**Who and why**
- Drain-cleaning contractors clear silt from culverts, basins and ponds. Sending people in is slow and dangerous.
- They need a tracked underwater dredging robot, driven from the bank over a 50 m tether, that gathers silt and sends it ashore.

**Goals**
- Deliver 150 m³/h of slurry; pass stones up to 40 mm.
- Clear a path as wide as the machine, reaching 25 mm below its tracks.
- Travel at 0.5 km/h or more; enter and climb 30° ramps with 50 kg of sludge on the front and 1 kN of tether drag.
- Let the operator see ahead and behind in the dark.
- One stop button halts all motion; nothing restarts by itself.

**Limits**
- Passes an opening 850 mm wide and 1.1 m high; no longer than 2.3 m.
- At most 300 kg, for a van's crane.
- IP68; used and stored from −20 to 50 °C.
- If dead, it is hauled out by its tether with 3.4 kN.

**Must connect to**
- The customer's oil station: 68 L/min at up to 25 MPa (ISO 16028, size 16) and 20 L/min at 14 MPa (size 10), with a drain line (size 6.3).
- Water: 50 L/min at 10 MPa, G1/2.
- 24 V DC, at most 200 W.
- DN100 cam-and-groove slurry hose, which can pull 300 N sideways.

**Business**
- 30 a year. Works cost at most €30,000, bought parts included.
- Crews service wearing parts with hand tools.
- We are a mid-sized machine builder with machining, sheet-metal, welding and painting shops. Outside suppliers do moulding, forging, castings, extrusion, heat treatment, grinding, printing and electronics.

The designer's answer:

**What the brief loads the machine with**

I expect the robot to weigh more than its 300 kg target, so I size it at 336 kg, plus 50 kg of sludge. On a 30° ramp that is 3,790 N: 1,890 N down the slope and 3,280 N onto it. With 1,000 N of tether drag and 15% rolling resistance (490 N), the tracks must pull 3,380 N.

The other hard cases are a stone jamming the gathering tool, the 3.4 kN haul-out, and the hose's 300 N side pull.

**Pump on board, standing upright**

A pump on the bank would have to suck slurry through 50 m of hose, with at most one atmosphere to lift it. So the pump rides on the robot and pushes.

With its motor it is 364 mm long, and there are 348 mm between the chassis sides, so it cannot lie across. It stands, with its inlet underneath and its motor on top. An elbow sends the discharge pipe back over the deck.

**Gathering silt over the full width**

An auger of two opposite-handed halves brings silt to the middle. A chain drive at one end would leave an uncut strip there. Instead a bought dual-shaft orbital motor sits in a fixed middle housing and turns both drums. This leaves a strip too, 148 mm wide, but in front of the suction mouth, where a jet loosens it and the box's lip scrapes it up. The drums end 735 mm apart, just outside everything else.

The motor gives 315 mL/r × 10 MPa / 2π × 0.85 = about 425 N·m, or 3.4 kN at the 124 mm flight radius. A jammed stone stalls it at 14 MPa, with 595 N·m or 4.8 kN; flights and spindles have still to be worked out for that. Each drum hangs on a hardened-steel spindle in two taper roller bearings.

The flights are 43 flat laser-cut sectors welded edge to edge. Pressed helices would need tooling that 30 machines a year cannot repay within the cost aim.

Three bought 17 L/min nozzles loosen the deposit and use the 50 L/min supply. At 10 MPa the 25 × 3 mm jet tube sees 10 × 19 / 6 = 32 MPa.

**Lifting head and suction box together**

If only the auger lifted, the suction box behind it would strike a ramp. Both therefore swing about one hinge, from 6° down to 32° up. Lowered, the auger cuts 43 mm below the tracks and the box's lip 26 mm; at 4° the lip would scrape only 16 mm deep. The box's two outlets then hang 4 mm below the tracks, in the path that the lip has cleared. Raised, the box clears a 30° ramp by about 11 mm.

The suction must cross this hinge. One hose with enough area would have a 99 mm bore and, with the same 8 mm wall, would hang 33 mm off the ground at the chassis. Two DN75 hoses side by side stay at 62 mm there. The hinge lies midway along their 130 mm free length. The largest bend, 19°, gives a radius of 130 / 0.33 = 390 mm, against the 230 mm allowed.

A 40/20 cylinder pulls the head up. Its 942 mm² acts on a 78 mm lever when raised. At 10 MPa and 85% efficiency that is 620 N·m; I rate it at 600 N·m, and at 840 N·m peak with 14 MPa. I estimate the need at 580 N·m with sludge.

**Tracks without gearboxes**

The pull asks 3,380 × 0.086 / 2 = 145 N·m of each sprocket. A gear motor would need a reducer and another set of seals. A 200 mL/r orbital motor gives 270 N·m directly. At 3.7 L/min it turns at 18.5 r/min, or 0.6 km/h.

The idlers and rollers are turned from acetal, which needs no mould. Their 47 mm bearings go in 0.2 mm tight. From 20 to 50 °C the acetal outgrows the steel by about 30 × 47 × 0.0001 = 0.14 mm, which leaves 0.06 mm for tolerances, swelling in water and creep. That isn't shown to be enough; the seats may need steel sleeves.

A screw behind the idler tensions the belt. Drawn right back, it lets the belt slide off.

**Slurry path**

Grate bars at the box's mouth leave 46 mm gaps, and 49 mm at the sides. The bars are 15 mm deep, which leaves 42 mm between them and the box's back wall. Bars of 20 mm would leave 37 mm, and a 40 mm stone that does not enter straight in front of an outlet could not reach one. Further on are 70 mm hoses, 58 mm under the impeller vanes and a 102 mm throat. At 150 m³/h the two hoses run at 5.4 m/s.

The 190 mm vortex impeller turns at 2,000 r/min, so its tip runs at 20 m/s. Its motor gives 78 N·m, or 16 kW.

The volute's curved passages call for a sand casting, in iron. The impeller is investment cast in 420 and hardened against sand, as is the turned wear plate. A bolted cover behind the inlet lets the crew clear the duct.

**Structure and processes**

Chassis, head and track frames are welded from laser-cut 304 plate, with sawn bar and tube. At this volume the welding jigs cost less than casting patterns, and these frames need no paint under water. Hinge holes are reamed in line after welding. Seats for seals and bearings are turned. The pump housing, valve block and electronics box are aluminium to save mass, each with a zinc anode.

The side pull on the discharge hose becomes 300 × 840 / 501 = 500 N at the rear hoop. As a bare 93 × 4 mm strip, hinged at its screws, the hoop would bend at each shoulder with 250 N × 161 mm = 40 N·m. That is 160 MPa, with little left for a jerk on the hose. A 5 mm arch plate welded inside it, 59 mm deep at the shoulder, brings this down to 40,000 / (5 × 59² / 6) = 14 MPa.

The haul-out force acts 125 mm above the tail arm: 3,400 × 125 = 425 N·m. That gives about 105 MPa in the 35 mm square tube, against 205 MPa yield. The tail post sees 89 MPa at the deck.

**Valves, hoses and stopping**

Four bought proportional valves sit on one block on the rear deck. They centre by spring with closed ports, so they also hold the tracks, apart from slow leakage; a load-holding valve locks the lift. The pump motor has its own lines. Its drain coupling has a size of its own, so no pressure hose can be plugged onto the motor's case.

Two latching relays in series feed the valves. Only the reset button closes them again. A permit line tells the surface stations to dump oil and water.

The 24 V load is mainly four coils at 1.25 A, two lamps at 1 A, two cameras at 0.2 A and 0.1 A for the permit: 7.5 A, or 180 W at the robot. Supply and signals have separate plugs. The electronics box comes out downward on its tray with its leads still plugged in.

**Assembly and service**

1. Weld the chassis; fit the track units, then belts and side plates.
2. Pin on the suction box and clamp its hoses.
3. Add valve block, electronics and the bench-built pump.
4. Fit the lift cylinder, then pin on the complete head.
5. Fit tail, covers, discharge pipe and rear mast.

Six bolts behind the side plate, and its motor's two hoses, release a track unit. The box's wearing floor is held by four screws.

**Check against the brief**

The model below does not have the track brakes, their hand release, the head's couplings or the lift cylinder's longer stroke yet; every miss holds up its release, mass, stopping and haul-out first of all.

- Slurry output, 150 m³/h: to be tested. In clear water 50 m of DN100 hose alone takes about 0.02 × 500 × 5.3² / 19.6 = 14 m of head; whether the pump gives that plus the lift ashore has to be worked out first.
- Stones, 40 mm: met on paper. Straight in front of the two outlets 46 mm passes, and elsewhere 57 − 15 = 42 mm gets past the grate bars sideways.
- Full-width path, 25 mm below the tracks: met at nominal sizes only. The flights reach 43 mm down and out to the drums' ends (last sector's middle, slant and half thickness: 357 + 8 + 2 = 367 mm from the robot's middle). In the 148 mm strip between them the box's lip, 290 mm ahead of the hinge and 101 mm under it, scrapes 290 × sin 6° + 101 × cos 6° − 105 = 26 mm deep. But 1 mm in the cylinder's stroke moves the lip by about 290 / 112 = 2.6 mm, so the cylinder needs a longer stroke.
- Speed: met by oil flow, 0.6 km/h.
- 30° ramp: entry to be tested, with about 11 mm of clearance on paper. Torque met, 270 against 145 N·m. Grip missed on wet concrete, elsewhere to be tested: full tether drag asks a friction coefficient of (1,890 + 1,000) / 3,280 = 0.88. Wet rubber finds about 0.7; would the buyer back it up ramps instead, hauling in the tether?
- 50 kg of sludge on the head: to be tested. The lift's rating exceeds my estimate by only 3%; the head's final moment must be worked out, and may ask for a larger cylinder.
- View: met in layout, with a lamp and camera facing each way.
- Stop and restart: missed on ramps, where leakage lets the robot creep onto people; each track needs a spring-applied brake that grips its sprocket, as only 14 mm is free between the motors' ends. Its torque, place and sealing have still to be worked out; its hold in silt and the rest are to be tested.
- Opening: met with the tail trailing, 735 mm wide and about 910 mm high over the rear lamp.
- Length: met, about 2.0 m.
- Mass, 300 kg: missed, about 336 kg estimated. The steel weldments are the price of strength without tooling. Thinner plate there would hardly save 36 kg plus the brakes' mass, so the crane must lift the head on its own, with couplings fitted in its hoses and leads; the buyer has yet to accept two lifts. Without the head's estimated 80 kg, 336 − 80 = 256 kg remain, plus the brakes.
- IP68: to be tested.
- −20 to 50 °C: wheel-bearing fits are not shown at the hot end, and must be worked out with creep; the whole machine is to be tested.
- Haul-out, 3.4 kN: missed on ramps, where locked tracks resist with 1,890 + 0.7 × 3,280 = 4,190 N; a hand pump on the bank must free the brakes and the oil shut in the motors, once the tether is taut. Rolling then asks 1,890 + 490 = 2,380 N plus the motors' own drag, which is to be tested, as is strength. Arm and post stay near 105 and 89 MPa, but the plates under the post, which take its twist, are not worked out.
- Oil, water and hose connections: met. 24 V: missed, as the robot's 180 W and the tether's loss of 3.3 V × 7.5 A = 25 W make 205 W against 200, before any for the brakes; thicker cores or weaker valve coils must save this. The hose's 300 N side pull: to be tested.
- Hand-tool service: to be tested. Worn units unbolt, but bearings and bushes are pressed in, so crews need a screw press or ready-fitted spares.
- Cost: not costed. Flat flight sectors, direct-drive motors, turned wheels and welded frames serve it.

Two weak spots remain. The track frames and the seal carriers' flanges on them clear the ground by only 31 and 35 mm, and the lift hose's free loop hangs low behind the suction box; it needs a shield, which isn't drawn yet.

design.py (build123d, millimetres) builds the pieces and their assembly, and ends with product, the parts list, where each made piece names the folder of its shop programs. Its other words: bodies: what moves as one, the first standing still; joins: how the copies of a body hold; joints: a tree, each at 0 in the pose drawn; stops: copies that meet at the end of a range; loops: pins that close a linkage; couples: gears, screws, belts and cables; cables: drawn only; order: each copy with the way it comes from, and how far; show: about six seconds of the product at work; digs: goes into the ground; yearly: how many are made in a year; spec: the ratings, loads, sizes and flows of such a product; drives: what moves each axis; tools: tool points with their payload. Part 1 of 5:

FILE: design.py
"""Tracked hydraulic dredging robot: two rubber tracks, a lifting head of auger, jet bar and suction box, and a slurry pump.
x runs across the robot, -y is forward, z is up. A size named ..._A is a distance from the middle plane, on both sides."""

from collections import namedtuple
from functools import cache
from math import asin, atan2, cos, degrees, hypot, pi, radians, sin, tan

from build123d import *


SIDES = (1, -1)
XP, XN, YP, YN, ZP, ZN = (1, 0, 0), (-1, 0, 0), (0, 1, 0), (0, -1, 0), (0, 0, 1), (0, 0, -1)
LOW = (Align.CENTER, Align.CENTER, Align.MIN)
HIGH = (Align.CENTER, Align.CENTER, Align.MAX)

# Threads and standard parts
G14, G38, G12 = 13.16, 16.66, 20.96  # ISO 228 pipe threads
PITCH = {3: 0.5, 4: 0.7, 5: 0.8, 6: 1, 8: 1.25, 10: 1.5, 12: 1.75, G14: 1.337, G38: 1.337, G12: 1.814}
CLEAR = {3: 3.4, 4: 4.5, 5: 5.5, 6: 6.6, 8: 9, 10: 11, 12: 13.5}
CAP_HEAD = {3: (5.5, 2.5), 5: (8.5, 4), 6: (10, 5), 8: (13, 6), 10: (16, 8), 12: (18, 10)}  # ISO 4762: head, key
BUTTON_HEAD = {4: (7.6, 2.2, 2.5), 5: (9.5, 2.75, 3), 6: (10.5, 3.3, 4)}  # ISO 7380: head, height, key
HEXAGON = {5: (8, 4.7, 3.5), 6: (10, 5.2, 4), 8: (13, 6.8, 5.3), 10: (16, 8.4, 6.4), 12: (18, 10.8, 7.5)}  # flats, nut, bolt head
LOCK_NUT = {5: 6.2, 6: 7, 8: 9.2, 12: 14.4}  # ISO 7040: height with the nylon ring
B6204, B6207, B6009 = (20, 47, 14, 28.6), (35, 72, 17, 47), (45, 75, 16, 54)  # bore, outside, width, inner ring
B32009, SHAFT_NUT = (45, 75, 20, 15.5), (45, 1.5, 65, 12)  # taper roller bearing: bore, outside, width, cup; its nut: thread, pitch, outside, width
CIRCLIP, CIRCLIP_GROOVE = (27, 1.2), (19, 1.3)  # DIN 471 on 20: diameter, width
CUP_CIRCLIP, CUP_GROOVE = (65, 2.5), (78, 2.65)  # DIN 472 in 75: diameter, width
WHEEL_SEAL, HUB_SEAL, OIL_SEAL, END_CAP, SEAL_GRIP = (20, 52, 8), (50, 75, 10), (30, 47, 7), (80, 8), 0.3  # DIN 3760 seats; the rubber case is so much over its size
SEAT, ACETAL_SEAT, BUSH_GRIP = 0.01, 0.2, 0.04  # interference: k6 under a bearing (twice that round it, N7), a bearing in acetal, a bush
SLIDE = 0.03  # play round an outer ring that slides in its seat, H7
RING_CORD, RING_GROOVE, CORNER_CORD, RING_CORNER = 2.5, (2, 3.3), 2, 2.7  # O-rings in grooves (deep, wide), and in chamfers round a spigot
GASKET_T, GASKET_GAP = 2, 1.6  # flat rubber, free and fitted
SAE_A_SPIGOT, SAE_A_PILOT_L, SAE_A_HOLES, BORED_PLAY = 82.55, 6.35, 106.4, 0.05  # SAE J744 A, two bolts; play of a spigot in a bored seat
Spline = namedtuple("Spline", "teeth pitch_r bore_r r")  # ANSI B92.1; straight flanks
ORBITAL_SPLINE, GEAR_SPLINE = Spline(14, 14.8, 13.8, 15.9), Spline(11, 8.7, 8, 9.6)  # 1 1/4 in with 12/24 pitch, and 3/4 in with 16/32 pitch
BONDED_SEAL, SEALED_HOLE = (8.7, 10.4, 14, 1), 8.4  # for M8: the lip's bore, the steel ring's bore, outside and thickness; the close hole under it
SPLINED, MOTOR_COLLAR, WASHER_T = 41, 35, 4
IMPELLER_BORE, KEY_W, KEYWAY_TOP = 25, 8, 15.8  # DIN 6885 key 8 x 7

# Tracks
BELT_A, BELT_W, BELT_PITCH, BELT_LINKS = 266, 148, 60, 35
WHEEL_R, CARCASS, TREAD, CORD_R = 80, 9, 12, 86
WHEEL_Z = WHEEL_R + CARCASS + TREAD
IDLER_Y, SPROCKET_Y = -10, 770
GUIDE_IN, GUIDE_OUT, GUIDE_H, WINDOW_L = 10, 22, 16, 28
ROLLER_R, ROLLER_YS = 45, (235, 405, 575)
ROLLER_Z = CARCASS + TREAD + ROLLER_R
WHEEL_BEARING, SEAL_FLOOR = 36, 38  # from the wheel's middle to a bearing's outer face, and to the seal behind it
WHEEL_HALF = SEAL_FLOOR + WHEEL_SEAL[2]
INNER_A, INNER_T, OUTER_A, OUTER_T, FRAME_R = 180, 10, 320, 8, 70
FRAME_IN = INNER_A + INNER_T
FRAME_GAP = OUTER_A - FRAME_IN
TIE, TUBE_WALL, TIE_YS, TIE_Z = 40, 3, (320, 490), 135
TENSION_Y, FORK_BACK_Y, BAR_T, FORK_T, FORK_H, FORK_PLAY, JACK_L = 134, 96, 20, 6, 50, 0.3, 80
FORK_IN = FORK_T + FORK_PLAY
TENSION_TRAVEL = (-10, 35)
RAIL_L, RAIL_H, GUIDE_SLOT = 104, 12, CAP_HEAD[10][0] + 0.5  # the fork slides between rails, and the head of its guide screw in a slot
SPANNER_AT, SPANNER_WINDOW = (185, 90), 60  # a spanner swings 39 degrees on the tension bolt and its lock nut
BOLT_WINDOW_YS, BOLT_WINDOW, BOLT_WINDOW_Z = (258, 436, 578), (56, 42), 134  # in the outer frame, behind the side plate: a long key reaches two track bolts through each
TRACK_BOLTS = [(y + way * 14, 126) for y in BOLT_WINDOW_YS for way in (-1, 1)]
TEETH, TOOTH_R, SPROCKET_T = 9, 92, 15
SEAL_FLANGE, SEAL_CARRIER_L, TRACK_COLLAR_L = (132, 10), 30, 16  # the seal carrier between track motor and frame; the motor shaft's collar ends so far beyond its flange
TRACK_MOTOR_A = INNER_A - SEAL_FLANGE[1]
HUB_START_A = TRACK_MOTOR_A + TRACK_COLLAR_L
HUB_END_A, HUB_FLANGE_D, HUB_FLANGE_T, HUB_REGISTER, HUB_PCD, HUB_HOLLOW = 314, 94, 12, 54, 78, 33
HUB_FACE_A = BELT_A - SPROCKET_T / 2
CUP_D, CUP_FLANGE_D, CUP_FLANGE_T, CUP_PCD, HUB_FLOAT = 88, 120, 6, 105, 1.5
TRACK_PORTS, TRACK_PORT_R = (45, 85), 50  # behind the motor's flange
PLATE_A, PLATE_T, PLATE_R, PLATE_YS = 346, 6, 67, (-17, 773)
KEYHOLE_D, KEYHOLE_YS, KEYHOLE_Z = 56, (-2, 768), 94
PLATE_SCREWS = [(151, 132), (389, 132), (628, 132), (636, 48)]
LUG_YS, LUG_T, LUG_EYE_Z, LUG_SCREWS = (75, 696), 10, 232, [(-24, 136), (24, 136), (0, 104)]
OVAL_AT, OVAL_L, OVAL_H, OVAL_T, OVAL_SCREWS = (375, 86), 290, 66, 1.5, (-130, 130)

# Chassis
CHASSIS_A, CHASSIS_T, CHASSIS_LOW, CHASSIS_HEEL = 174, 6, 76, 696
BEAM, BEAM_FRONT, BEAM_TOP = (60, 20), -31, 182  # the cross beam that the cylinder pulls on
BEAM_LOW, BEAM_BACK = BEAM_TOP - BEAM[1], BEAM_FRONT + BEAM[0]
BULKHEAD_A, BULKHEAD_BOLTS, BULKHEAD_ARCH = 150, [(s * 135, 152) for s in SIDES], (100, 166)  # the suction hoses pass its arch
FLOOR_Z, FLOOR_T, FLOOR_END = 140, 4, 450  # high enough for the duct under it to lie above the track motors' undersides, which are 54 over the ground
FLOOR_TOP = FLOOR_Z + FLOOR_T
LEDGE_Z, LEDGE_W, LEDGE_L = 100, 32, 210  # the electronics tray hangs under two ledges
LEDGE_NOTCH = (27, 120, 5)  # the leads pass through it as the box is lowered: depth, length, corners
SUCTION_A, SUCTION_BORE, SUCTION_TAIL_D, SUCTION_D = 52, 70, 76, 86  # two DN75 hoses pass the lift's hinge side by side
SUCTION_FREE, SUCTION_CUFF, SUCTION_TAIL_L, SUCTION_DIP = 130, 40, 50, 13  # the hinge lies midway along their free length; they bend by up to 19 degrees, down and up
SUCTION_Z = FLOOR_Z - SUCTION_BORE / 2
HINGE = (-10, SUCTION_Z)  # head and suction box lift as one about it
WALL_FRONT, WALL_LOW, WALL_TOP = HINGE[0] + SUCTION_FREE / 2 + SUCTION_TAIL_L, SUCTION_Z - SUCTION_D / 2, SUCTION_Z + SUCTION_D / 2  # the wall that floor and keel begin at
WALL_BACK = WALL_FRONT + CHASSIS_T
RUNNER_LOW, RUNNER_RAMP = 58, 30  # the skid between the hoses
DUCT_T, DUCT_END = 3, 375
DUCT_W, DUCT_H = 2 * (SUCTION_A + DUCT_T) + SUCTION_BORE, SUCTION_BORE + DUCT_T
DUCT_Z = FLOOR_Z - DUCT_H / 2
DUCT_SCREWS = [(x, z) for x in (-104, 104) for z in (-18, 18)]
DUCT_FLANGE, DUCT_FLANGE_T = (232, DUCT_H), 8
DECK_TOP, DECK_T, DECK_YS = 262, 5, (480, 890)
TOW_BAR, TOW_BAR_D = (863, 222), 32
SOCKET_Y, SOCKET_Z, SOCKET_HOLE, WATER_X, POWER_X, SIGNAL_X = 715, 300, 21.4, -146, 78, -78

# Suction box
BOX_FRONT, BOX_BACK, BOX_TOP, BOX_LOW, BOX_A, BOX_T, BOX_BACK_T = -286, -220, 189, 8, 355, 4, 5
BOX_TOE, BOX_SKI, MOUTH_W, MOUTH_TOP, SHOE_FRONT, SHOE_TAB = -322, (24, 14), 260, 120, -300, 34  # the toes are bevelled like skis, so long and so high
SHOE_SCREWS = [(-288, 22), (-258, 22)]
GRATE_XS, GRATE_T, GRATE_W = (-78, -26, 26, 78), 6, 15  # what passes the grate passes duct and pump; behind the bars 42 stay free for stones that go sideways
ARM_A, ARM_TOP, ARM_EYE, GUSSET_L = 161, 183, 24, 50

# Head and lift
PIVOT, ROD_PIN = (-234, 216), (-186, 278)
ANCHOR, LOCK_PIN = (14, 214), (-279, 224)  # two pins a side hold the head on the box
LIFT_RANGE = (-6, 32)  # the auger cuts 43 below the tracks and the box's lip 26, and raised, the whole head clears a ramp of 30 degrees
PIN_D, PIN_PLAY, BUSH_D, BUSH_L, FLAG_T, FLAG_REACH = 20, 0.06, 24, 12, 4, 25
CHEEK_A, CHEEK_T, PIVOT_LUG_A, INNER_LUG_A, EAR_A, ANCHOR_A = 152, 8, 139, 130, 38, 8
THRUST_WASHER, HINGE_PLAY = (20.2, 36, 2), 0.2  # between hinge plate and box arm, chosen to leave this play a side: bore, outside, thickness
HINGE_PLATE_A = ARM_A - HINGE_PLAY - THRUST_WASHER[2] - CHEEK_T
PIVOT_FLAG, LOCK_FLAG, EAR_FLAG, ANCHOR_FLAG, HINGE_FLAG = 170, 140, 195, 50, 0  # the way each keeper points
CYLINDER_L = hypot(ROD_PIN[0] - ANCHOR[0], ROD_PIN[1] - ANCHOR[1])
CYLINDER_WAY = (0, (ROD_PIN[0] - ANCHOR[0]) / CYLINDER_L, (ROD_PIN[1] - ANCHOR[1]) / CYLINDER_L)
BARREL, BARREL_D, BARREL_FLOOR, CYLINDER_PORTS, CYLINDER_PORT_R, PISTON_L = (21, 133), 50, 7, (36, 108), 36, 18
HOOD_AT, HOOD_R, HOOD_T, HOOD_A, HOOD_ARC = (-430, 120), 158, 3, 355, (29, 124)
NECK_ARC = (44, 88)
BROW_FOOT, BROW_SLOPE, BROW_T, BROW_L = (-426, 278), 72, 8, 80
BROW_START = 2.2  # its rear edge stands on the hood
FOOT_SCREWS, FOOT_SCREW_UP = (-100, 0, 100), 48

# Auger
AUGER, AUGER_A, DRUM_D, DRUM_T, DRUM_IN_A = (-443, 126), 367.5, 159, 4, 51
FLIGHT_R, FLIGHT_T, FLIGHT_PITCH, SECTOR = 124, 4, 108, 45
FLIGHT_LEAN = degrees(atan2(FLIGHT_PITCH, pi * (FLIGHT_R + DRUM_D / 2)))
FLIGHTS = {1: (364, 90, 20), -1: (364, 85, 23)}  # each drum: the flight's outer end, its angle there, and the sectors
COLLAR_A, HOUSING_A, HOUSING_D, HOUSING_BORE, HOUSING_PCD = 48, 123, 144, 120, 132
HOUSING_WAIST_D, HOUSING_RIM_A, PORT_HOLE, HOUSING_DRAIN = 130, 103, 25, -50
STEP_D, STEP_A, WIPER_GROOVE, WIPER_SQUEEZE = 148, 68, (138, 56, 64), 0.5  # a step of the housing closes the drum's mouth, with a wiper in its groove: diameter, from, to
FLUSH_HOLES, FLUSH_D, FLUSH_PCD = 6, 36, 140  # notches in the disc's rim, through which the drum drains and is rinsed
AUGER_PILOT, AUGER_PCD, AUGER_PORT_A, AUGER_PORT_R, AUGER_PORT_ANGLE, EXTENSION_L = 80, 104, 18, 54, 52, 28
AUGER_COLLAR_A, SPINDLE_FLOAT = 131, 2  # the motor shaft's collars, and the gap from each to its spindle
SPINDLE_A = AUGER_COLLAR_A + SPINDLE_FLOAT
CARRIER_T, CARRIER_SPIGOT, SPINDLE_BEARING_AS, DISC_A, DISC_T = 12, 8, (167, 235), 280, 10  # the bearings stand on these shoulders
AUGER_FACE_A, CARRIER_END_A = HOUSING_A - CARRIER_SPIGOT, SPINDLE_BEARING_AS[1] + B32009[2] + 2 + HUB_SEAL[2]

# Jet bar
JET, ROD_A, ROD_SLOPE, ROD_D, ROD_L, ROD_CLAMP_AT = (-598, 346), 190, 10, 25, 352, 216
JET_TUBE_A, JET_WALL, JET_END_A, JET_END_L, JET_END_D, NOZZLE_A, TEE = 256, 3, 241, 88, 42, 284, 44
CLAMP_W, CLAMP_H, CLAMP_GAP, CLAMP_CAP, CLAMP_SCREW, JET_CLAMP_L, ROD_SOCKET = 32, 68, 1, 17, 24, 42, 20
NIPPLE_L, NOZZLE_L = 26, 74

# Tower, lamps and cameras
TOWER_A, TOWER_T, TOWER_BASE, TOWER_WALL, TOWER_TOP, SHELF_FRONT, GUSSET_A = 151, 4, 377, -319, 570, -402, 124
WINDOW, WINDOW_Z, PANEL, PANEL_T = (132, 90), 474, (200, 122), 4
PANEL_SCREWS = [(x, z) for x in (-86, 86) for z in (-46, 46)]
LAMP_D, LAMP_BODY_D, LAMP_FRONT, LAMP_BACK, LAMP_BOSS, LAMP_TILT, LAMP_LOCK = 140, 122, 72, 68, 66, 17, 45
BRACKET_T, LAMP_PIVOT, LAMP_FOOT, LAMP_SCREWS = 4, (40, 104), 32, (-36, 36)
CAMERA_D, CAMERA_FRONT, CAMERA_BACK, CAMERA_BOSS, CAMERA_TILT = 66, 72, 52, 37, 15
CAMERA_PIVOT, CAMERA_FOOT, CAMERA_SCREWS, RISER, RISER_WALL = (12, 72), 60, (-14, 14), (60, 25, 76), 2
SPACER_TUBE = (10, 1.5, RISER[1] - 2 * RISER_WALL - 0.2)  # outside, wall, length
FRONT_LAMP, FRONT_CAMERA, REAR_LAMP_X, REAR_CAMERA_X = (58, -372), (-104, -358), -54, 84

# Covers and gantry
COVER_A, COVER_T, COVER_LOW, NOSE_TOP, SHOULDER_Z, ROOF_A, ROOF_Z = 182, 2, 173, 387, 421, 135, 513
COVER_YS, RISER_Y, RISER_HOLE = (-31, 192, 524), 105, 152
NOSE_SCREW, HUMP_SCREW = (30, 186), (492, 264)
HOOP_A, HOOP_T, HOOP_LOW, HOOP_SHOULDER, HOOP_ROOF_A, HOOP_TOP, HOOP_YS = 184, 4, 246, 423, 135, 517, (529, 622)
HOOP_SCREWS = [(548, 262), (600, 262)]
HOOP_SLOPE = degrees(atan2(HOOP_TOP - HOOP_SHOULDER, HOOP_A - HOOP_ROOF_A))
RIB_FOOT, RIB_KNEE = (164, 282), (112, 442)  # the inner edge of the arch that stiffens the hoop
GANTRY_Y, GANTRY_W, GANTRY_T, GANTRY_TOP, GANTRY_FOOT, GANTRY_SCREW = 575, 50, 4, 724, 50, (13, 32)

# Pump
PUMP_Y, PAD_LOW = 310, 74
PUMP_Z = FLOOR_TOP + PAD_LOW
CASING_AT, CASING_R, CASING_H, CASING_ROUND, CASING_WALL = (10, 8), 148, 66, 50, 8
PAD_R, PAD_TOP, PUMP_BORE, WEAR_FLANGE, PUMP_PCD = 122, 80, 196, (216, 6), 220
OUTLET_R, OUTLET_WALL, OUTLET_TAPER, OUTLET_OFFSET, OUTLET_TOP, OUTLET_SPIGOT = 63, 10, 3.2, 78, 160, (116, 24)
THROAT_R = 59  # from the casing into the side of the outlet, whose round heel turns the flow upward
OUTLET_AT = (0, RISER_Y - PUMP_Y)
FOOT_R, PUMP_FEET = 17, [(CASING_AT[0] + 155 * cos(radians(a)), CASING_AT[1] + 155 * sin(radians(a))) for a in (25, 135, 215)]
INLET_D, IMPELLER_D, VANES, VANE_T, VANE_H, SHROUD_T, IMPELLER_TOP, IMPELLER_HUB = 104, 190, 5, 8, 56, 8, PUMP_Z + 66, 40
PUMP_COVER_Z, PUMP_COVER_T, PUMP_SPIGOT = PUMP_Z + PAD_TOP, 10, 10
SEAL_SEAT, SEAL_HEAD_L, OIL_ROOM_D, OIL_ROOM_TOP, OIL_PLUG_Z = (45, 8), 26.5, 104, 326, 328
BELLOWS_GRIP = 0.08  # of the seal on its shaft and in its seat; the rest of its rubber's squeeze is not drawn
SEAL_FACE_Z = IMPELLER_TOP + SEAL_HEAD_L
BARREL_Z, PUMP_MOTOR_Z, PUMP_HOUSING_D, PUMP_HOUSING_PCD = PUMP_COVER_Z + PUMP_COVER_T, 418, 130, 148
PUMP_FLANGE, INLET_GASKET_D, WEAR_RING_Z = (166, 10), 140, 11
PUMP_BEARING_ZS, BEARING_SLEEVE_T = (336, 391), 3
PUMP_SPLINED, PUMP_SPLINE_PLAY, GEAR_SHAFT_L = 26, 0.25, 34  # the motor's shaft plugs into the pump's with so much backlash, and so passes torque alone
PUMP_SHAFT_Z = PUMP_BEARING_ZS[1] + B6207[2]
PUMP_MOTOR, PUMP_PORTS = (96, 92, 90), [(-24, 50, G12), (24, 50, G12), (0, 80, G14)]  # pressure, return and drain: across, up, thread
PIPE_ENDS = {G12: (27, 21.3, 14), G14: (17, 13.5, 7.5)}  # the pipes from there to the couplings behind the hoop: hexagon, outside, bore
PUMP_PIPE_L = 280

# Discharge, DN100 cam and groove to A-A-59326
CAM_D, CAM_GROOVE_D, CAM_L = 119.5, 108, 52
ADAPTER_Z, ADAPTER_FLATS, ADAPTER_HEX_L, COUPLER_TOP = PUMP_Z + OUTLET_TOP, 130, 22, 490
ADAPTER_RING_Z, ADAPTER_SCREW_Z, DIMPLE = -5, -15, 2
PIPE_D, PIPE_T, PIPE_Z, PIPE_YS, TAIL_ADAPTER_L = 108, 3, 602, (222, 845), 100
SEAM = (7, 1.2)  # wide, high
SLEEVE_YS, SLEEVE_D, STAND_Y, STAND_T, STAND_WEB, STAND_SCREWS = (612, 745), 118, 606, 6, 36, (-30, 30)

# Tail arm
TAIL_Y, TAIL_Z, TAIL_SWING, TAIL_TUBE, TAIL_WALL, TAIL_BOSS, TAIL_KNEE, TAIL_RISE, TAIL_LEG = 860, 302, 6, 35, 4, (60, 44), 300, 33, 185
TAIL_REACH, STOP_D, STOP_UP, STOP_OUT = 60, 25, 58, 60  # the swing to each side, and the posts that end it
TAIL_BUSH, POST_COLLAR, POST_WASHER_T, BRACE_W, BRACE_T = (40, 44, 15), 54, 5, 70, 12
EYE_T, EYE_TONGUE, EYE_PLAY = 8, (47, 40), 0.1  # the eye's tongue lies in a slot through the leg, with four fillets of its length
SADDLE_T, GRIP_PLAY = 6, 0.3
GRIP_BORE, GRIP_GAP, GRIP_SQUEEZE = 54, 2, 0.5  # the bundle is 57 across; each strap stops so far short of the middle, and presses so far into its rubber
GRIP_AT, GRIP_UP, GRIP_R, GRIP_L, GRIP_T, GRIP_EAR, GRIP_SCREWS = 95, 86, 44, 72, 3, 82, [(x, z) for x in (-67, 67) for z in (-20, 20)]

# Valves and electronics
MANIFOLD, MANIFOLD_Y, STATIONS = (80, 210, 90), 590, (-75, -25, 25, 75)  # auger, lift, left track, right track
MANIFOLD_TOP, WORK_PORT_DOWN = DECK_TOP + MANIFOLD[2], 22
GALLERIES = [(-10, 42), (10, 72)]  # pressure and return: across, and down from the valve face
VALVE_PORT, VALVE_FEED, VALVE_SCREWS = 8.75, 10.4, [(x, s * y) for x, y in ((-21.5, 15.5), (19, 16.25)) for s in SIDES]  # ISO 4401-03
MANIFOLD_SCREWS = [(x, y) for x in (-30, 30) for y in (-50, 50)]
EBOX, EBOX_Y, EBOX_WALL, EBOX_FLOOR, LID_T = (190, 170, 52), 585, 16, 5, 6
LEAD_YS, LEAD_Z, GROOVE_IN, GROOVE_W, GROOVE_DEEP = (-48, -24, 0, 24, 48), 26, 11.5, 4, 2.3
LID_SCREWS = [(x * (EBOX[0] / 2 - 5), y * 66) for x in SIDES for y in SIDES] + [(x, y * (EBOX[1] / 2 - 5)) for x in (-45, 45) for y in SIDES]
EBOX_SCREWS = [(x, y * (EBOX[1] / 2 - 8)) for x in (-70, 70) for y in SIDES]
TRAY, TRAY_SCREWS = (340, LEDGE_L), [(x * 157, y * 75) for x in SIDES for y in SIDES]
BOARD, BOARD_T, BOARD_UP, BOARD_SCREWS, POST_D = (146, 128), 1.6, 12, [(x * 46, y * 58) for x in SIDES for y in SIDES], 10
BOARD_R, PLUG_X = 4, 63
HOSE_D, WATER_HOSE_D, CABLE_D, TETHER_D = 13, 17, 6, 9
HOSE_END_L, WATER_END_L, ADAPTER_L, REGULATOR_L, NUT_GRIP = 37, 50, 7, 24, 9  # a swivel nut goes so far onto its stud
STUD_L, SOCKET_TAIL, WATER_NECK, LEAD_PLUG_L, ELBOW_UP, ELBOW_OUT = 11, 34, 26, 42, 26, 48
BANJO, BANJO_OUT = {G12: (32, 20, 27), G14: (22, 18, 17)}, 52  # eye, its height, the bolt's hexagon; from the bolt to the hose
ANODE, ANODE_STUD = (36, 24), 8
GUARD_X, GUARD_R, GUARD_AT, GUARD_ARC, GUARD_LOW = 135, 72, (-24, 168), (60, 160), 118
GUARD_Y, GUARD_NECK_D = GUARD_AT[0] - GUARD_R - 4, 25

Bore = namedtuple("Bore", "at along d depth thread pitch sink ream", defaults=(0, 0, 0, False))


def polar(r, angle, centre=(0, 0)):
    return centre[0] + r * cos(radians(angle)), centre[1] + r * sin(radians(angle))


def ring(pcd, count, first=0, centre=(0, 0)):
    return [polar(pcd / 2, first + k * 360 / count, centre) for k in range(count)]


def spline(size, root=0, tip=0, play=0):
    """The corners of a spline; root and tip come off its radii, and play off each tooth's width."""
    def half_angle(r):
        return degrees((pi * size.pitch_r / size.teeth - 0.9 * (r - size.pitch_r) - play) / 2 / r)
    root, tip = size.bore_r - root, size.r - tip
    return [polar(r, k * 360 / size.teeth + way * half_angle(r)) for k in range(size.teeth) for r, way in ((root, -1), (tip, -1), (tip, 1), (root, 1))]


def tapped(at, along, d, thread, through=False, pitch=None):
    """A tapped hole: the tap passes a through hole by two pitches, and has three under it in a blind one."""
    pitch = pitch or PITCH[d]
    thread += 2.2 * pitch * through
    return Bore(at, along, d, round(thread + 3 * pitch, 1), round(thread, 1), pitch)


def plate_threads(points, d, t):
    return [tapped((*p, t), ZN, d, t, True) for p in points]


def pin_hole(point, d, t):
    return Bore((*point, t), ZN, d, t + 4, ream=True)


def anode_hole(at, along):
    return tapped(at, along, 6, ANODE_STUD + 1.5)


def tap_drill(hole):
    return round(hole.d - hole.pitch, 1)


def drill(holes):
    """Cuts drilled, tapped, reamed and countersunk holes into the part that is being built."""
    for hole in holes:
        r = (tap_drill(hole) if hole.thread else hole.d) / 2
        top = [(hole.sink / 2, 0), (hole.d / 2, (hole.sink - hole.d) / 2)] if hole.sink else [(hole.d / 2, 0)]
        step = [(hole.d / 2, hole.thread), (r, hole.thread)] if hole.thread else []
        face = Face(Wire.make_polygon([(x, 0, z) for x, z in [(0, 0), *top, *step, (r, hole.depth), (0, hole.depth + 0.6 * r)]]))
        add(Plane(hole.at, z_dir=hole.along).location * Solid.revolve(face, 360, Axis.Z), mode=Mode.SUBTRACT)


def outline(points, plane=Plane.XY, soften=fillet):
    """A closed sketch through the points; a third number rounds that corner."""
    with BuildSketch() as sketch:
        with BuildLine():
            Polyline([p[:2] for p in points], close=True)
        make_face()
        for x, y, size in (p for p in points if len(p) > 2):
            soften(sketch.vertices().sort_by_distance((x, y, 0))[0], size)
    face = sketch.sketch.face()
    return plane * (face if face.normal_at().Z > 0 else -face)


def section(points):
    """The half section (radius, z) of a turned piece; a third number chamfers that corner."""
    return outline(points, Plane.XZ, chamfer)


def strip(points, t, r, plane=Plane.XY):
    """The section of a bent sheet that lies to the left of the line through the points; a third number is that bend's own inside radius."""
    ways = [Vector(b[0] - a[0], b[1] - a[1]).normalized() for a, b in zip(points, points[1:])]
    near, far = [], []
    for p, a, b in zip(points, [ways[0], *ways], [*ways, ways[-1]]):
        shift = (a + b).rotate(Axis.Z, 90) * (t / (1 + a.dot(b)))
        turn, inside = a.cross(b).Z, p[2] if len(p) > 2 else r
        radii = ((), ()) if abs(turn) < 1e-9 else ((inside + t,), (inside,)) if turn > 0 else ((inside,), (inside + t,))
        near.append((p[0], p[1], *radii[0]))
        far.append((p[0] + shift.X, p[1] + shift.Y, *radii[1]))
    return outline(near + far[::-1], plane)


def both(half):
    """A line on the +x side, followed by its mirror image."""
    return half + [(-p[0], *p[1:]) for p in half[::-1]]


def on(at, z=ZP, x=None):
    return Plane(origin=at, z_dir=z, x_dir=x).location


def along(at, y, z):
    return on(at, z, Vector(y).cross(Vector(z)))


def across(s, a, y, z, turn=0):
    """On side s with the piece's z pointing outward and its y upward."""
    return on((s * a, y, z), (s, 0, 0), (0, s, 0)) * Rot(0, 0, s * turn)


def inward(s, a, y, z):
    return on((s * a, y, z), (-s, 0, 0), (0, -s, 0))


def upright(s, a, t, y=0, z=0):
    """A plate drawn as (y, z) that fills a to a + t on side s."""
    return on((a if s > 0 else -a - t, y, z), XP, YP)


def facing(y, z=0, x=0):
    """A plate drawn as (x, z) whose thickness runs forward from y."""
    return on((x, y, z), YN, XP)


def brow(up, out=0):
    """A point (y, z) so far up the sloping brow of the head, and so far in front of it."""
    return polar(out, BROW_SLOPE + 90, polar(up, BROW_SLOPE, BROW_FOOT))


def on_rod(back, up=0):
    return polar(up, 90 - ROD_SLOPE, polar(back, -ROD_SLOPE, JET))


def stroke(lift):
    """How far the cylinder's rod has moved out at this angle of the lift."""
    pin = Vector(ROD_PIN[0] - HINGE[0], ROD_PIN[1] - HINGE[1]).rotate(Axis.Z, -lift) + Vector(HINGE)
    return (pin - Vector(ANCHOR)).length - CYLINDER_L


def gantry_screw(s, y):
    """On the hoop's sloping shoulder, pointing out of it."""
    a, z = polar(GANTRY_SCREW[1], -HOOP_SLOPE, (HOOP_ROOF_A, HOOP_TOP))
    return Vector(s * a, y, z), Vector(s * sin(radians(HOOP_SLOPE)), 0, cos(radians(HOOP_SLOPE)))


# ---------------------------------------------------------------- tracks

INNER_FRAME_HOLES = [Bore((*p, INNER_T), ZN, CLEAR[12], INNER_T + 1) for p in ring(SAE_A_HOLES, 2, 0, (SPROCKET_Y, WHEEL_Z))]
OUTER_FRAME_HOLES = plate_threads(ring(CUP_PCD, 4, 0, (SPROCKET_Y, WHEEL_Z)), 8, OUTER_T)
MOTOR_SEAT, CUP_SEAT = 83, CUP_D + 1.5  # the cup has room to find the hub's line


def track_frame(t, seat_d, holes, slot, slot_front, openings):
    """Its nose lies within the idler even when that is drawn right back, so that the slack belt slides off."""
    nose = IDLER_Y + TENSION_TRAVEL[1]
    with BuildPart() as plate:
        with BuildSketch():
            with Locations(((nose + SPROCKET_Y) / 2, WHEEL_Z)):
                SlotCenterToCenter(SPROCKET_Y - nose, 2 * FRAME_R)
            with Locations(((nose + slot_front) / 2, WHEEL_Z)):
                SlotCenterToCenter(nose - slot_front, slot, mode=Mode.SUBTRACT)
            add(openings, mode=Mode.SUBTRACT)
            with Locations([(y, ROLLER_Z + 4) for y in TIE_YS]):
                SlotOverall(110, 44, mode=Mode.SUBTRACT)  # lets mud out
            with Locations([(y, ROLLER_Z) for y in ROLLER_YS]):
                Circle(CLEAR[10] / 2, mode=Mode.SUBTRACT)
            with Locations((SPROCKET_Y, WHEEL_Z)):
                Circle(seat_d / 2, mode=Mode.SUBTRACT)
        extrude(amount=t)
        drill(holes)
    return plate.part


def make_inner_frame():
    """The guide screw's slot is open to the front, so that fork and idler slide out together once the outer screw is off."""
    with BuildSketch() as openings:
        with Locations((FORK_BACK_Y - 8, WHEEL_Z)):
            RectangleRounded(64, FORK_H - 6, 5)
        with Locations(TRACK_BOLTS):
            Circle(CLEAR[10] / 2)
    return track_frame(INNER_T, MOTOR_SEAT, INNER_FRAME_HOLES, GUIDE_SLOT, IDLER_Y - FRAME_R, openings.sketch)


def make_outer_frame():
    with BuildSketch() as openings:
        with Locations(SPANNER_AT):
            RectangleRounded(SPANNER_WINDOW, SPANNER_WINDOW, 5)
        with Locations([(y, BOLT_WINDOW_Z) for y in BOLT_WINDOW_YS]):
            RectangleRounded(*BOLT_WINDOW, 10)
    return track_frame(OUTER_T, CUP_SEAT, OUTER_FRAME_HOLES, CLEAR[10], IDLER_Y + TENSION_TRAVEL[0], openings.sketch)


def make_guide_rail():
    with BuildPart() as rail:
        Box(RAIL_L, RAIL_H, FORK_T, align=LOW)
    return rail.part


def box_tube(w, h, wall, length):
    with BuildPart() as tube:
        with BuildSketch():
            RectangleRounded(w, h, wall + 1)
            RectangleRounded(w - 2 * wall, h - 2 * wall, 1, mode=Mode.SUBTRACT)
        extrude(amount=length)
    return tube.part


TIE_HOLES = [Bore((0, -TIE / 2, FRAME_GAP / 2), YP, 6, 6)]  # vent and drain


def make_track_tie():
    with BuildPart() as tie:
        add(box_tube(TIE, TIE, TUBE_WALL, FRAME_GAP))
        drill(TIE_HOLES)
    return tie.part


FORK_A = FRAME_IN + FRAME_GAP / 2
TENSION_HOLES = plate_threads([(BELT_A - FORK_A, 0)], 12, BAR_T)  # in line with the belt's pull


def make_tension_plate():
    with BuildPart() as plate:
        Box(FRAME_GAP, FORK_H, BAR_T, align=LOW)
        drill(TENSION_HOLES)
    return plate.part


FORK_BAR_L = FRAME_GAP - 2 * FORK_IN


def make_fork_bar():  # the tension bolt's tip pushes on it
    with BuildPart() as bar:
        Box(FORK_BAR_L, FORK_H, BAR_T, align=LOW)
    return bar.part


def make_fork_leg():
    back, h = FORK_BACK_Y - IDLER_Y, FORK_H / 2
    with BuildPart() as leg:
        with BuildSketch():
            add(outline([(-h, -h, 20), (back, -h), (back, h), (-h, h, 20)]))
            Circle(CLEAR[10] / 2, mode=Mode.SUBTRACT)
        extrude(amount=FORK_T)
    return leg.part


def track_wheel(r):
    """Runs on the belt at both sides of its guide lugs."""
    seat, floor, groove = (B6204[1] - ACETAL_SEAT) / 2, WHEEL_BEARING - B6204[2], GUIDE_OUT + 1
    half = [(18, floor), (seat, floor), (seat, SEAL_FLOOR, 0.4), (WHEEL_SEAL[1] / 2, SEAL_FLOOR), (WHEEL_SEAL[1] / 2, WHEEL_HALF, 0.8),
            (r, WHEEL_HALF, 2), (r, groove), (r - GUIDE_H - 1, groove)]
    with BuildPart() as wheel:
        revolve(section(half + [(p[0], -p[1], *p[2:]) for p in half[::-1]]), Axis.Z)
    return wheel.part


def make_idler():
    return track_wheel(WHEEL_R)


def make_roller():
    return track_wheel(ROLLER_R)


def axle_ends(short):
    return FRAME_IN + short - BELT_A, OUTER_A - short - BELT_A


def axle_holes(short):
    low, high = axle_ends(short)
    return [tapped((0, 0, low), ZP, 10, 20), tapped((0, 0, high), ZN, 10, 20)]


AXLE_SEAT_D, AXLE_LAND_D = B6204[0] + SEAT, WHEEL_SEAL[0] - 0.03


def wheel_axle(short):
    """The bearings sit between two circlips, and the seals run on the hardened ends."""
    (low, high), seat, land, groove = axle_ends(short), AXLE_SEAT_D / 2, AXLE_LAND_D / 2, CIRCLIP_GROOVE[0] / 2
    half = [(seat, WHEEL_BEARING), (groove, WHEEL_BEARING), (groove, WHEEL_BEARING + CIRCLIP_GROOVE[1]), (land, WHEEL_BEARING + CIRCLIP_GROOVE[1])]
    with BuildPart() as axle:
        revolve(section([(0, low), (land, low, 0.8), *((r, -z) for r, z in half[::-1]), *half, (land, high, 0.8), (0, high)]), Axis.Z)
        drill(axle_holes(short))
    return axle.part


def make_roller_axle():
    return wheel_axle(0)


def make_idler_axle():
    return wheel_axle(FORK_IN)


def sleeve(bore, outside, length, edge=0.4):
    with BuildPart() as tube:
        revolve(section([(bore / 2, 0, edge), (outside / 2, 0, edge), (outside / 2, length, edge), (bore / 2, length, edge)]), Axis.Z)
    return tube.part


SPROCKET_HOLES = [Bore((*p, SPROCKET_T), ZN, CLEAR[8], SPROCKET_T + 1) for p in ring(HUB_PCD, 6)]


def make_sprocket():
    with BuildPart() as wheel:
        with BuildSketch():
            Circle(WHEEL_R)
            with PolarLocations(0, TEETH):
                add(outline([(WHEEL_R - 4, -12), (TOOTH_R, -5, 3), (TOOTH_R, 5, 3), (WHEEL_R - 4, 12)]))
            Circle((HUB_REGISTER + 0.3) / 2, mode=Mode.SUBTRACT)
        extrude(amount=SPROCKET_T)
        drill(SPROCKET_HOLES)
    return wheel.part


def keyway(start, length, width=KEY_W, top=KEYWAY_TOP):
    with Locations((top / 2, 0, start)):
        Box(top, width, length, align=LOW, mode=Mode.SUBTRACT)


HUB_SPLINE = spline(ORBITAL_SPLINE, 0.1)
HUB_FACE, HUB_L = HUB_FACE_A - HUB_START_A, HUB_END_A - HUB_START_A
HUB_HOLES = [tapped((*p, HUB_FACE), ZN, 8, HUB_FLANGE_T, True) for p in ring(HUB_PCD, 6)]


def make_sprocket_hub():  # a seal runs on each side of its flange
    back, land, journal, r = HUB_FACE - HUB_FLANGE_T, HUB_SEAL[0] / 2, (B6009[0] + SEAT) / 2, ORBITAL_SPLINE.bore_r
    with BuildPart() as hub:
        revolve(section([(r, 0, 0.5), (land, 0, 1.5), (land, back), (HUB_FLANGE_D / 2, back, 1), (HUB_FLANGE_D / 2, HUB_FACE, 1), (HUB_REGISTER / 2, HUB_FACE),
                         (HUB_REGISTER / 2, HUB_FACE + SPROCKET_T, 0.8), (land, HUB_FACE + SPROCKET_T), (land, HUB_L - B6009[2], 0.8), (journal, HUB_L - B6009[2]),
                         (journal, HUB_L, 0.8), (HUB_HOLLOW / 2, HUB_L, 0.5), (HUB_HOLLOW / 2, SPLINED), (r, SPLINED)]), Axis.Z)
        extrude(outline(HUB_SPLINE), SPLINED, mode=Mode.SUBTRACT)
        drill(HUB_HOLES)
    return hub.part


SEAL_CARRIER_HOLES = [Bore((*p, 0), ZP, CLEAR[12], SEAL_FLANGE[1] + 1) for p in ring(SAE_A_HOLES, 2)]
SEAL_CARRIER_FLOOR = SEAL_CARRIER_L - HUB_SEAL[2]


def make_seal_carrier():
    """Centred on the track motor's spigot and sealed to it by an O-ring; its own spigot passes the frame. Motor shaft, oil seal and spline lie in its grease."""
    (rim, t), pilot, spigot, seal = SEAL_FLANGE, (SAE_A_SPIGOT + BORED_PLAY) / 2, SAE_A_SPIGOT / 2, HUB_SEAL[1] / 2
    with BuildPart() as part:
        revolve(section([(pilot, 0, RING_CORNER), (rim / 2, 0, 1), (rim / 2, t, 0.5), (spigot, t), (spigot, SEAL_CARRIER_L, 1), (seal, SEAL_CARRIER_L, 0.8), (seal, SEAL_CARRIER_FLOOR),
                         (34, SEAL_CARRIER_FLOOR), (34, SAE_A_PILOT_L + 0.25), (pilot, SAE_A_PILOT_L + 0.25)]), Axis.Z)
        drill(SEAL_CARRIER_HOLES)
    return part.part


CUP_HOLES = [Bore((*p, CUP_FLANGE_T), ZN, CLEAR[8], CUP_FLANGE_T + 2) for p in ring(CUP_PCD, 4)]
CUP_SHOULDER = HUB_END_A - B6009[2] - HUB_FLOAT - OUTER_A - OUTER_T
CUP_MOUTH = CUP_SHOULDER - 1.5 - HUB_SEAL[2]
CUP_GROOVE_Z = CUP_SHOULDER + B6009[2] + 2 * HUB_FLOAT  # the bearing floats between the shoulder and a circlip, which keeps it on the hub


def make_bearing_cup():
    """Carries the outer end of the sprocket hub, which the motor alone locates: the bearing's outer ring slides in here, and the cup centres itself
    on that bearing before its screws are tightened, with the belt off. Their friction holds 9 kN; the belt pulls with 5 kN here at most."""
    seal, seat, cap, floor = HUB_SEAL[1] / 2, (B6009[1] + SLIDE) / 2, END_CAP[0] / 2, CUP_FLANGE_T - END_CAP[1]
    groove = [(seat, CUP_GROOVE_Z), (CUP_GROOVE[0] / 2, CUP_GROOVE_Z), (CUP_GROOVE[0] / 2, CUP_GROOVE_Z + CUP_GROOVE[1]), (seat, CUP_GROOVE_Z + CUP_GROOVE[1])]
    with BuildPart() as cup:
        revolve(section([(cap, CUP_FLANGE_T, 0.8), (CUP_FLANGE_D / 2, CUP_FLANGE_T, 1), (CUP_FLANGE_D / 2, 0, 0.5), (CUP_D / 2, 0), (CUP_D / 2, CUP_MOUTH, 1), (seal, CUP_MOUTH, 0.8),
                         (seal, CUP_MOUTH + HUB_SEAL[2]), (34, CUP_MOUTH + HUB_SEAL[2]), (34, CUP_SHOULDER), (seat, CUP_SHOULDER), *groove, (seat, floor, 0.8), (cap, floor)]), Axis.Z)
        drill(CUP_HOLES)
    return cup.part


LUG_POINTS = [(y + dy, z) for y in LUG_YS for dy, z in LUG_SCREWS]
LUG_NUT_POINT = LUG_POINTS[4]  # over the bearing cup; the lugs' other screws go through the side plate into bosses on the track frame
BOSS_POINTS = PLATE_SCREWS + [p for p in LUG_POINTS if p != LUG_NUT_POINT]
OVAL_POINTS = [(OVAL_AT[0] + dy, OVAL_AT[1]) for dy in OVAL_SCREWS]
SIDE_PLATE_HOLES = plate_threads(OVAL_POINTS, 4, PLATE_T)


def make_side_plate():
    with BuildPart() as plate:
        with BuildSketch():
            with Locations((sum(PLATE_YS) / 2, WHEEL_Z)):
                SlotCenterToCenter(PLATE_YS[1] - PLATE_YS[0], 2 * PLATE_R)
            for y, way in zip(KEYHOLE_YS, SIDES):
                with Locations((y, KEYHOLE_Z)):
                    Circle(KEYHOLE_D / 2, mode=Mode.SUBTRACT)
                add(outline([(y, KEYHOLE_Z - 22), (y + way * 52, KEYHOLE_Z, 4), (y, KEYHOLE_Z + 22)]), mode=Mode.SUBTRACT)
            with Locations(PLATE_SCREWS + LUG_POINTS):
                Circle(CLEAR[8] / 2, mode=Mode.SUBTRACT)
        extrude(amount=PLATE_T)
        drill(SIDE_PLATE_HOLES)
    return plate.part


BOSS_D, BOSS_L = 20, PLATE_A - OUTER_A - OUTER_T
BOSS_HOLES = plate_threads([(0, 0)], 8, BOSS_L)


def make_plate_boss():  # welded to the outer frame with the side plate as its jig
    with BuildPart() as boss:
        revolve(section([(0, 0), (BOSS_D / 2, 0, 0.4), (BOSS_D / 2, BOSS_L, 0.4), (0, BOSS_L)]), Axis.Z)
        drill(BOSS_HOLES)
    return boss.part


def make_name_plate():
    with BuildPart() as plate:
        with BuildSketch():
            with BuildLine():
                ThreePointArc((-OVAL_L / 2 - 20, 0), (0, OVAL_H / 2), (OVAL_L / 2 + 20, 0))
                ThreePointArc((-OVAL_L / 2 - 20, 0), (0, -OVAL_H / 2), (OVAL_L / 2 + 20, 0))
            fillet(make_face().vertices(), 14)
            with Locations([(y, 0) for y in OVAL_SCREWS]):
                Circle(CLEAR[4] / 2, mode=Mode.SUBTRACT)
        extrude(amount=OVAL_T)
    return plate.part


def make_lifting_lug():
    with BuildPart() as lug:
        with BuildSketch():
            add(outline([(0, 78, 14), *both([(38, 128, 12), (38, 150, 12), (23, LUG_EYE_Z + 22, 20)])]))
            with Locations((0, LUG_EYE_Z)):
                Circle(11, mode=Mode.SUBTRACT)
            with Locations(LUG_SCREWS):
                Circle(CLEAR[8] / 2, mode=Mode.SUBTRACT)
        extrude(amount=LUG_T)
    return lug.part


# ---------------------------------------------------------------- chassis

CHASSIS_HOLES = plate_threads([NOSE_SCREW, HUMP_SCREW, *HOOP_SCREWS], 6, CHASSIS_T)
CHASSIS_PIN_HOLES = [pin_hole(HINGE, PIN_D, CHASSIS_T)]

def make_chassis_side():
    rail, ear, end, nose = 200, 278, DECK_YS[1] + 6, BEAM_TOP - 3
    with BuildPart() as side:
        with BuildSketch():
            add(outline([(-132, CHASSIS_LOW, 6), (CHASSIS_HEEL, CHASSIS_LOW, 6), (CHASSIS_HEEL, 176, 15), (end, 176, 25), (end, DECK_TOP + 5, 4), (HOOP_YS[1] + 4, DECK_TOP + 5, 4),
                         (HOOP_YS[1] - 4, ear, 4), (DECK_YS[0] - 8, ear, 8), (DECK_YS[0] - 50, rail, 15), (COVER_YS[0], rail, 30), (-85, nose, 30), (-132, nose, 4)]))
            with Locations((347, 110)):  # windows between the track bolts
                RectangleRounded(100, 36, 15, mode=Mode.SUBTRACT)
            with Locations((507, 150)):
                RectangleRounded(64, 50, 15, mode=Mode.SUBTRACT)
            with Locations(TRACK_BOLTS + [TOW_BAR]):
                Circle(CLEAR[10] / 2, mode=Mode.SUBTRACT)
        extrude(amount=CHASSIS_T)
        drill(CHASSIS_HOLES + CHASSIS_PIN_HOLES)
    return side.part


def make_cross_beam():
    with BuildPart() as beam:
        Box(2 * CHASSIS_A, *BEAM, align=LOW)
    return beam.part


BEAM_GUSSET_HOLES = plate_threads(BULKHEAD_BOLTS[:1], 8, CHEEK_T)


def make_beam_gusset():  # braces the hinge plate, and takes the bulkhead's bolt
    with BuildPart() as gusset:
        extrude(outline([(HINGE_PLATE_A, BEAM_LOW), (HINGE_PLATE_A - 40, BEAM_LOW), (HINGE_PLATE_A - 40, BEAM_LOW - 10, 4), (HINGE_PLATE_A - 12, BEAM_LOW - 34, 4), (HINGE_PLATE_A, BEAM_LOW - 34)]), CHEEK_T)
        drill(BEAM_GUSSET_HOLES)
    return gusset.part


def make_runner():  # a skid that lifts the robot over what would strike hoses and duct; it also ties the cross beam to the wall
    foot = BEAM_BACK
    with BuildPart() as runner:
        extrude(outline([(BEAM_FRONT, BEAM_LOW), (BEAM_FRONT, RUNNER_LOW + (foot - BEAM_FRONT) * tan(radians(RUNNER_RAMP)), 20), (foot, RUNNER_LOW, 40), (WALL_FRONT - 12, RUNNER_LOW, 20),
                         (WALL_FRONT, WALL_LOW), (WALL_FRONT, FLOOR_Z), (BEAM_BACK, BEAM_LOW)]), CHASSIS_T)
    return runner.part


HINGE_PLATE_HOLES = [pin_hole(HINGE, PIN_D, CHEEK_T), *plate_threads([polar(FLAG_REACH, HINGE_FLAG, HINGE)], 6, CHEEK_T)]


def make_hinge_plate():  # with the chassis side it forms the fork for the box's arm
    with BuildPart() as plate:
        extrude(outline([(WALL_FRONT, WALL_TOP), (BEAM_BACK, BEAM_LOW), (BEAM_FRONT, BEAM_LOW), (BEAM_FRONT, CHASSIS_LOW, ARM_EYE), (WALL_FRONT, CHASSIS_LOW)]), CHEEK_T)
        drill(HINGE_PLATE_HOLES)
    return plate.part


def suction_holes(z):
    with Locations([(s * SUCTION_A, z) for s in SIDES]):
        Circle(SUCTION_BORE / 2, mode=Mode.SUBTRACT)


def make_bulkhead():  # shields the lift's pins
    with BuildPart() as plate:
        with BuildSketch():
            add(outline(both([(*BULKHEAD_ARCH, 30), (BULKHEAD_ARCH[0], CHASSIS_LOW, 6), (BULKHEAD_A, CHASSIS_LOW, 6), (BULKHEAD_A, BEAM_TOP, 3)])))
            with Locations(BULKHEAD_BOLTS):
                Circle(CLEAR[8] / 2, mode=Mode.SUBTRACT)
        extrude(amount=CHASSIS_T)
    return plate.part


def make_hose_bracket():  # on the bulkhead; holds the lift hose by its guard, where its loop begins
    with BuildPart() as bracket:
        with BuildSketch():
            add(outline(both([(15, BEAM_FRONT - CHASSIS_T - GUARD_Y), (19, -19, 18)])))
            Circle((GUARD_NECK_D - 2 * SEAL_GRIP) / 2, mode=Mode.SUBTRACT)
        extrude(amount=DECK_T)
    return bracket.part


def make_duct_wall():
    with BuildPart() as plate:
        with BuildSketch():
            add(outline(both([(DUCT_W / 2 + 4, WALL_LOW, 10), (HINGE_PLATE_A - 4, CHASSIS_LOW, 8), (CHASSIS_A, CHASSIS_LOW), (CHASSIS_A, WALL_TOP)])))
            suction_holes(SUCTION_Z)
        extrude(amount=CHASSIS_T)
    return plate.part


def make_floor():
    with BuildPart() as floor:
        with BuildSketch():
            with Locations((0, (WALL_BACK + FLOOR_END) / 2)):
                Rectangle(2 * CHASSIS_A, FLOOR_END - WALL_BACK)
            with Locations((0, PUMP_Y)):
                Circle(INLET_D / 2, mode=Mode.SUBTRACT)
                with Locations(PUMP_FEET):
                    Circle(CLEAR[10] / 2, mode=Mode.SUBTRACT)
            with Locations([(s * 132, 162) for s in SIDES]):
                RectangleRounded(50, 70, 15, mode=Mode.SUBTRACT)  # drains
        extrude(amount=FLOOR_T)
    return floor.part


def make_tray_ledge():  # the electronics box comes out downward between the two, with its leads plugged in
    depth, length, corner = LEDGE_NOTCH
    with BuildPart() as ledge:
        with BuildSketch() as outline:
            with Locations((CHASSIS_A - LEDGE_W / 2, 0)):
                Rectangle(LEDGE_W, LEDGE_L)
            with Locations((CHASSIS_A - LEDGE_W, 0)):
                Rectangle(2 * depth, length, mode=Mode.SUBTRACT)
            fillet([v for v in outline.vertices() if abs(v.Y) < length / 2 + corner], corner)
            with Locations(TRAY_SCREWS[:2]):
                Circle(CLEAR[6] / 2, mode=Mode.SUBTRACT)
        extrude(amount=FLOOR_T)
    return ledge.part


def make_tray():
    with BuildPart() as tray:
        with BuildSketch():
            RectangleRounded(*TRAY, 12)
            RectangleRounded(170, 120, 15, mode=Mode.SUBTRACT)  # water cools the electronics box here
            with Locations(EBOX_SCREWS + TRAY_SCREWS):
                Circle(CLEAR[6] / 2, mode=Mode.SUBTRACT)
        extrude(amount=FLOOR_T)
    return tray.part


def make_keel():  # with the floor it forms the suction duct
    with BuildPart() as keel:
        extrude(strip(both([(DUCT_W / 2, 0), (DUCT_W / 2, -DUCT_H)])[::-1], DUCT_T, 4), DUCT_END - WALL_BACK)
    return keel.part


def duct_plate(t, holes=(), opening=True):
    with BuildPart() as plate:
        with BuildSketch():
            RectangleRounded(*DUCT_FLANGE, 10)
            if opening:
                RectangleRounded(DUCT_W - 2 * DUCT_T - 4, DUCT_H - 2 * DUCT_FLANGE_T, 4, mode=Mode.SUBTRACT)
            if not holes:
                with Locations(DUCT_SCREWS):
                    Circle(CLEAR[8] / 2, mode=Mode.SUBTRACT)
        extrude(amount=t)
        drill(holes)
    return plate.part


FLANGE_HOLES = plate_threads(DUCT_SCREWS, 8, DUCT_FLANGE_T)
KEEL_END_Y = DUCT_END + DUCT_FLANGE_T + GASKET_GAP


def make_keel_flange():
    return duct_plate(DUCT_FLANGE_T, FLANGE_HOLES)


def make_duct_gasket():
    return duct_plate(GASKET_T)


def make_keel_end():  # comes off to clear the duct and the pump's eye
    return duct_plate(CHASSIS_T, opening=False)


STOP_PLACES = [Rot(0, 0, -s * TAIL_REACH) * Pos(s * (TAIL_TUBE + STOP_D) / 2, STOP_OUT) for s in SIDES]


def post_holes():
    Circle(TAIL_BUSH[0] / 2 + 0.2, mode=Mode.SUBTRACT)
    with Locations(STOP_PLACES):
        Circle(STOP_D / 2 + 0.2, mode=Mode.SUBTRACT)


def make_tail_brace():  # under the deck
    with BuildPart() as brace:
        with BuildSketch():
            Rectangle(2 * CHASSIS_A, BRACE_W)
            post_holes()
        extrude(amount=BRACE_T)
    return brace.part


def make_deck():
    with BuildPart() as deck:
        with BuildSketch():
            with Locations((0, sum(DECK_YS) / 2)):
                Rectangle(2 * CHASSIS_A, DECK_YS[1] - DECK_YS[0])
            with Locations([(s * 124, MANIFOLD_Y + 2) for s in SIDES]):
                RectangleRounded(76, 190, 12, mode=Mode.SUBTRACT)  # hoses and cables go down here
            with Locations([(x, MANIFOLD_Y + y) for x, y in MANIFOLD_SCREWS]):
                Circle(CLEAR[8] / 2, mode=Mode.SUBTRACT)
            with Locations([(s * CHASSIS_A, y) for s in SIDES for y, _ in (HUMP_SCREW, *HOOP_SCREWS)]):
                RectangleRounded(10, 14, 3, mode=Mode.SUBTRACT)  # clears the screws of cover and hoop
            with Locations((0, SPROCKET_Y)):
                RectangleRounded(314, 56, 15, mode=Mode.SUBTRACT)  # for a socket on the track motors' banjo bolts
            with Locations((0, TAIL_Y)):
                post_holes()
        extrude(amount=DECK_T)
    return deck.part


TOW_BAR_HOLES = [tapped((0, 0, 0), ZP, 10, 20), tapped((0, 0, 2 * CHASSIS_A), ZN, 10, 20)]


def make_tow_bar():
    with BuildPart() as bar:
        Cylinder(TOW_BAR_D / 2, 2 * CHASSIS_A, align=LOW)
        drill(TOW_BAR_HOLES)
    return bar.part


def make_socket_plate():
    with BuildPart() as plate:
        with BuildSketch():
            add(outline(both([(26, DECK_TOP - SOCKET_Z), (26, 26, 12)])))
            Circle(SOCKET_HOLE / 2, mode=Mode.SUBTRACT)
        extrude(amount=DECK_T)
    return plate.part


def make_coupling_plate():  # an arch in the hoop: it takes the discharge hose's side pull, and the pump's pipes pass it
    inside = offset(outline(both([(HOOP_A, HOOP_LOW), (HOOP_A, HOOP_SHOULDER, 5 + HOOP_T), (HOOP_ROOF_A, HOOP_TOP, 5 + HOOP_T)])), -HOOP_T, kind=Kind.INTERSECTION)
    with BuildPart() as plate:
        with BuildSketch():
            add(inside)
            add(outline(both([(HOOP_A, HOOP_LOW), (HOOP_A, RIB_FOOT[1]), RIB_FOOT, (*RIB_KNEE, 20)])), mode=Mode.SUBTRACT)
            for x, up, port in PUMP_PORTS:
                with Locations((x, PUMP_MOTOR_Z + up)):
                    Circle((PIPE_ENDS[port][0] + 1) / 2, mode=Mode.SUBTRACT)
        extrude(amount=DECK_T)
    return plate.part


ANCHOR_HOLES = [pin_hole(ANCHOR, PIN_D, CHEEK_T), *plate_threads([polar(FLAG_REACH, ANCHOR_FLAG, ANCHOR)], 6, CHEEK_T)]


def make_anchor_lug():
    y, z = ANCHOR
    with BuildPart() as lug:
        extrude(outline([(y - 36, BEAM_TOP), (BEAM_BACK - 3, BEAM_TOP), (y + 29, z + 18, 9), (y + 16, z + 31, 9), (y - 18, z + 10, 17), (y - 18, z - 18, 10)]), CHEEK_T)
        drill(ANCHOR_HOLES)
    return lug.part


# ---------------------------------------------------------------- suction box

def make_box_front():
    with BuildPart() as box:
        extrude(strip([(BOX_BACK, BOX_TOP), (BOX_FRONT, BOX_TOP), (BOX_FRONT, BOX_LOW)], BOX_T, 5, Plane.YZ), BOX_A, both=True)
        with BuildSketch(Plane.XZ.offset(-BOX_FRONT - BOX_T)):
            RectangleRounded(MOUTH_W, 2 * MOUTH_TOP, 30)
            with Locations([(s * BOX_A, 0) for s in SIDES]):
                RectangleRounded(28, 2 * SHOE_TAB + 4, 2)  # clears the shoe's tabs and nuts
        extrude(amount=BOX_T, mode=Mode.SUBTRACT)
    return box.part


BOX_OUTLET_Z = HINGE[1] - (HINGE[0] - BOX_BACK) * tan(radians(SUCTION_DIP))
BOX_OUTLET_L = (HINGE[0] - BOX_BACK) / cos(radians(SUCTION_DIP)) - SUCTION_FREE / 2 - SUCTION_TAIL_L


def make_box_back():
    with BuildPart() as wall:
        with BuildSketch():
            with Locations((0, (BOX_LOW + BOX_TOP) / 2 - BOX_T)):
                Rectangle(2 * BOX_A, BOX_TOP - BOX_LOW)
            suction_holes(BOX_OUTLET_Z)
        extrude(amount=BOX_BACK_T)
    return wall.part


def make_box_end():
    low = BOX_LOW - BOX_T
    with BuildPart() as end:
        with BuildSketch():
            add(outline([(BOX_TOE + BOX_SKI[0], low, 10), (BOX_BACK, low, 2), (BOX_BACK, BOX_TOP, 2), (BOX_FRONT, BOX_TOP, 4), (BOX_FRONT - 4, 90, 40), (BOX_TOE, low + BOX_SKI[1], 3)]))
            with Locations(SHOE_SCREWS):
                Circle(CLEAR[8] / 2, mode=Mode.SUBTRACT)
        extrude(amount=BOX_T)
    return end.part


SHOE_HOLES = [Bore((s * BOX_A, y, z), (-s, 0, 0), CLEAR[8], BOX_T + 1) for s in SIDES for y, z in SHOE_SCREWS]


def make_box_shoe():  # the wearing floor of the box, and its scraper lip
    with BuildPart() as shoe:
        extrude(strip(both([(BOX_A, SHOE_TAB), (BOX_A, BOX_LOW - BOX_T)])[::-1], BOX_T, 5, Plane.XZ.offset(-BOX_BACK + BOX_BACK_T)), BOX_BACK - BOX_BACK_T - SHOE_FRONT)
        drill(SHOE_HOLES)
    return shoe.part
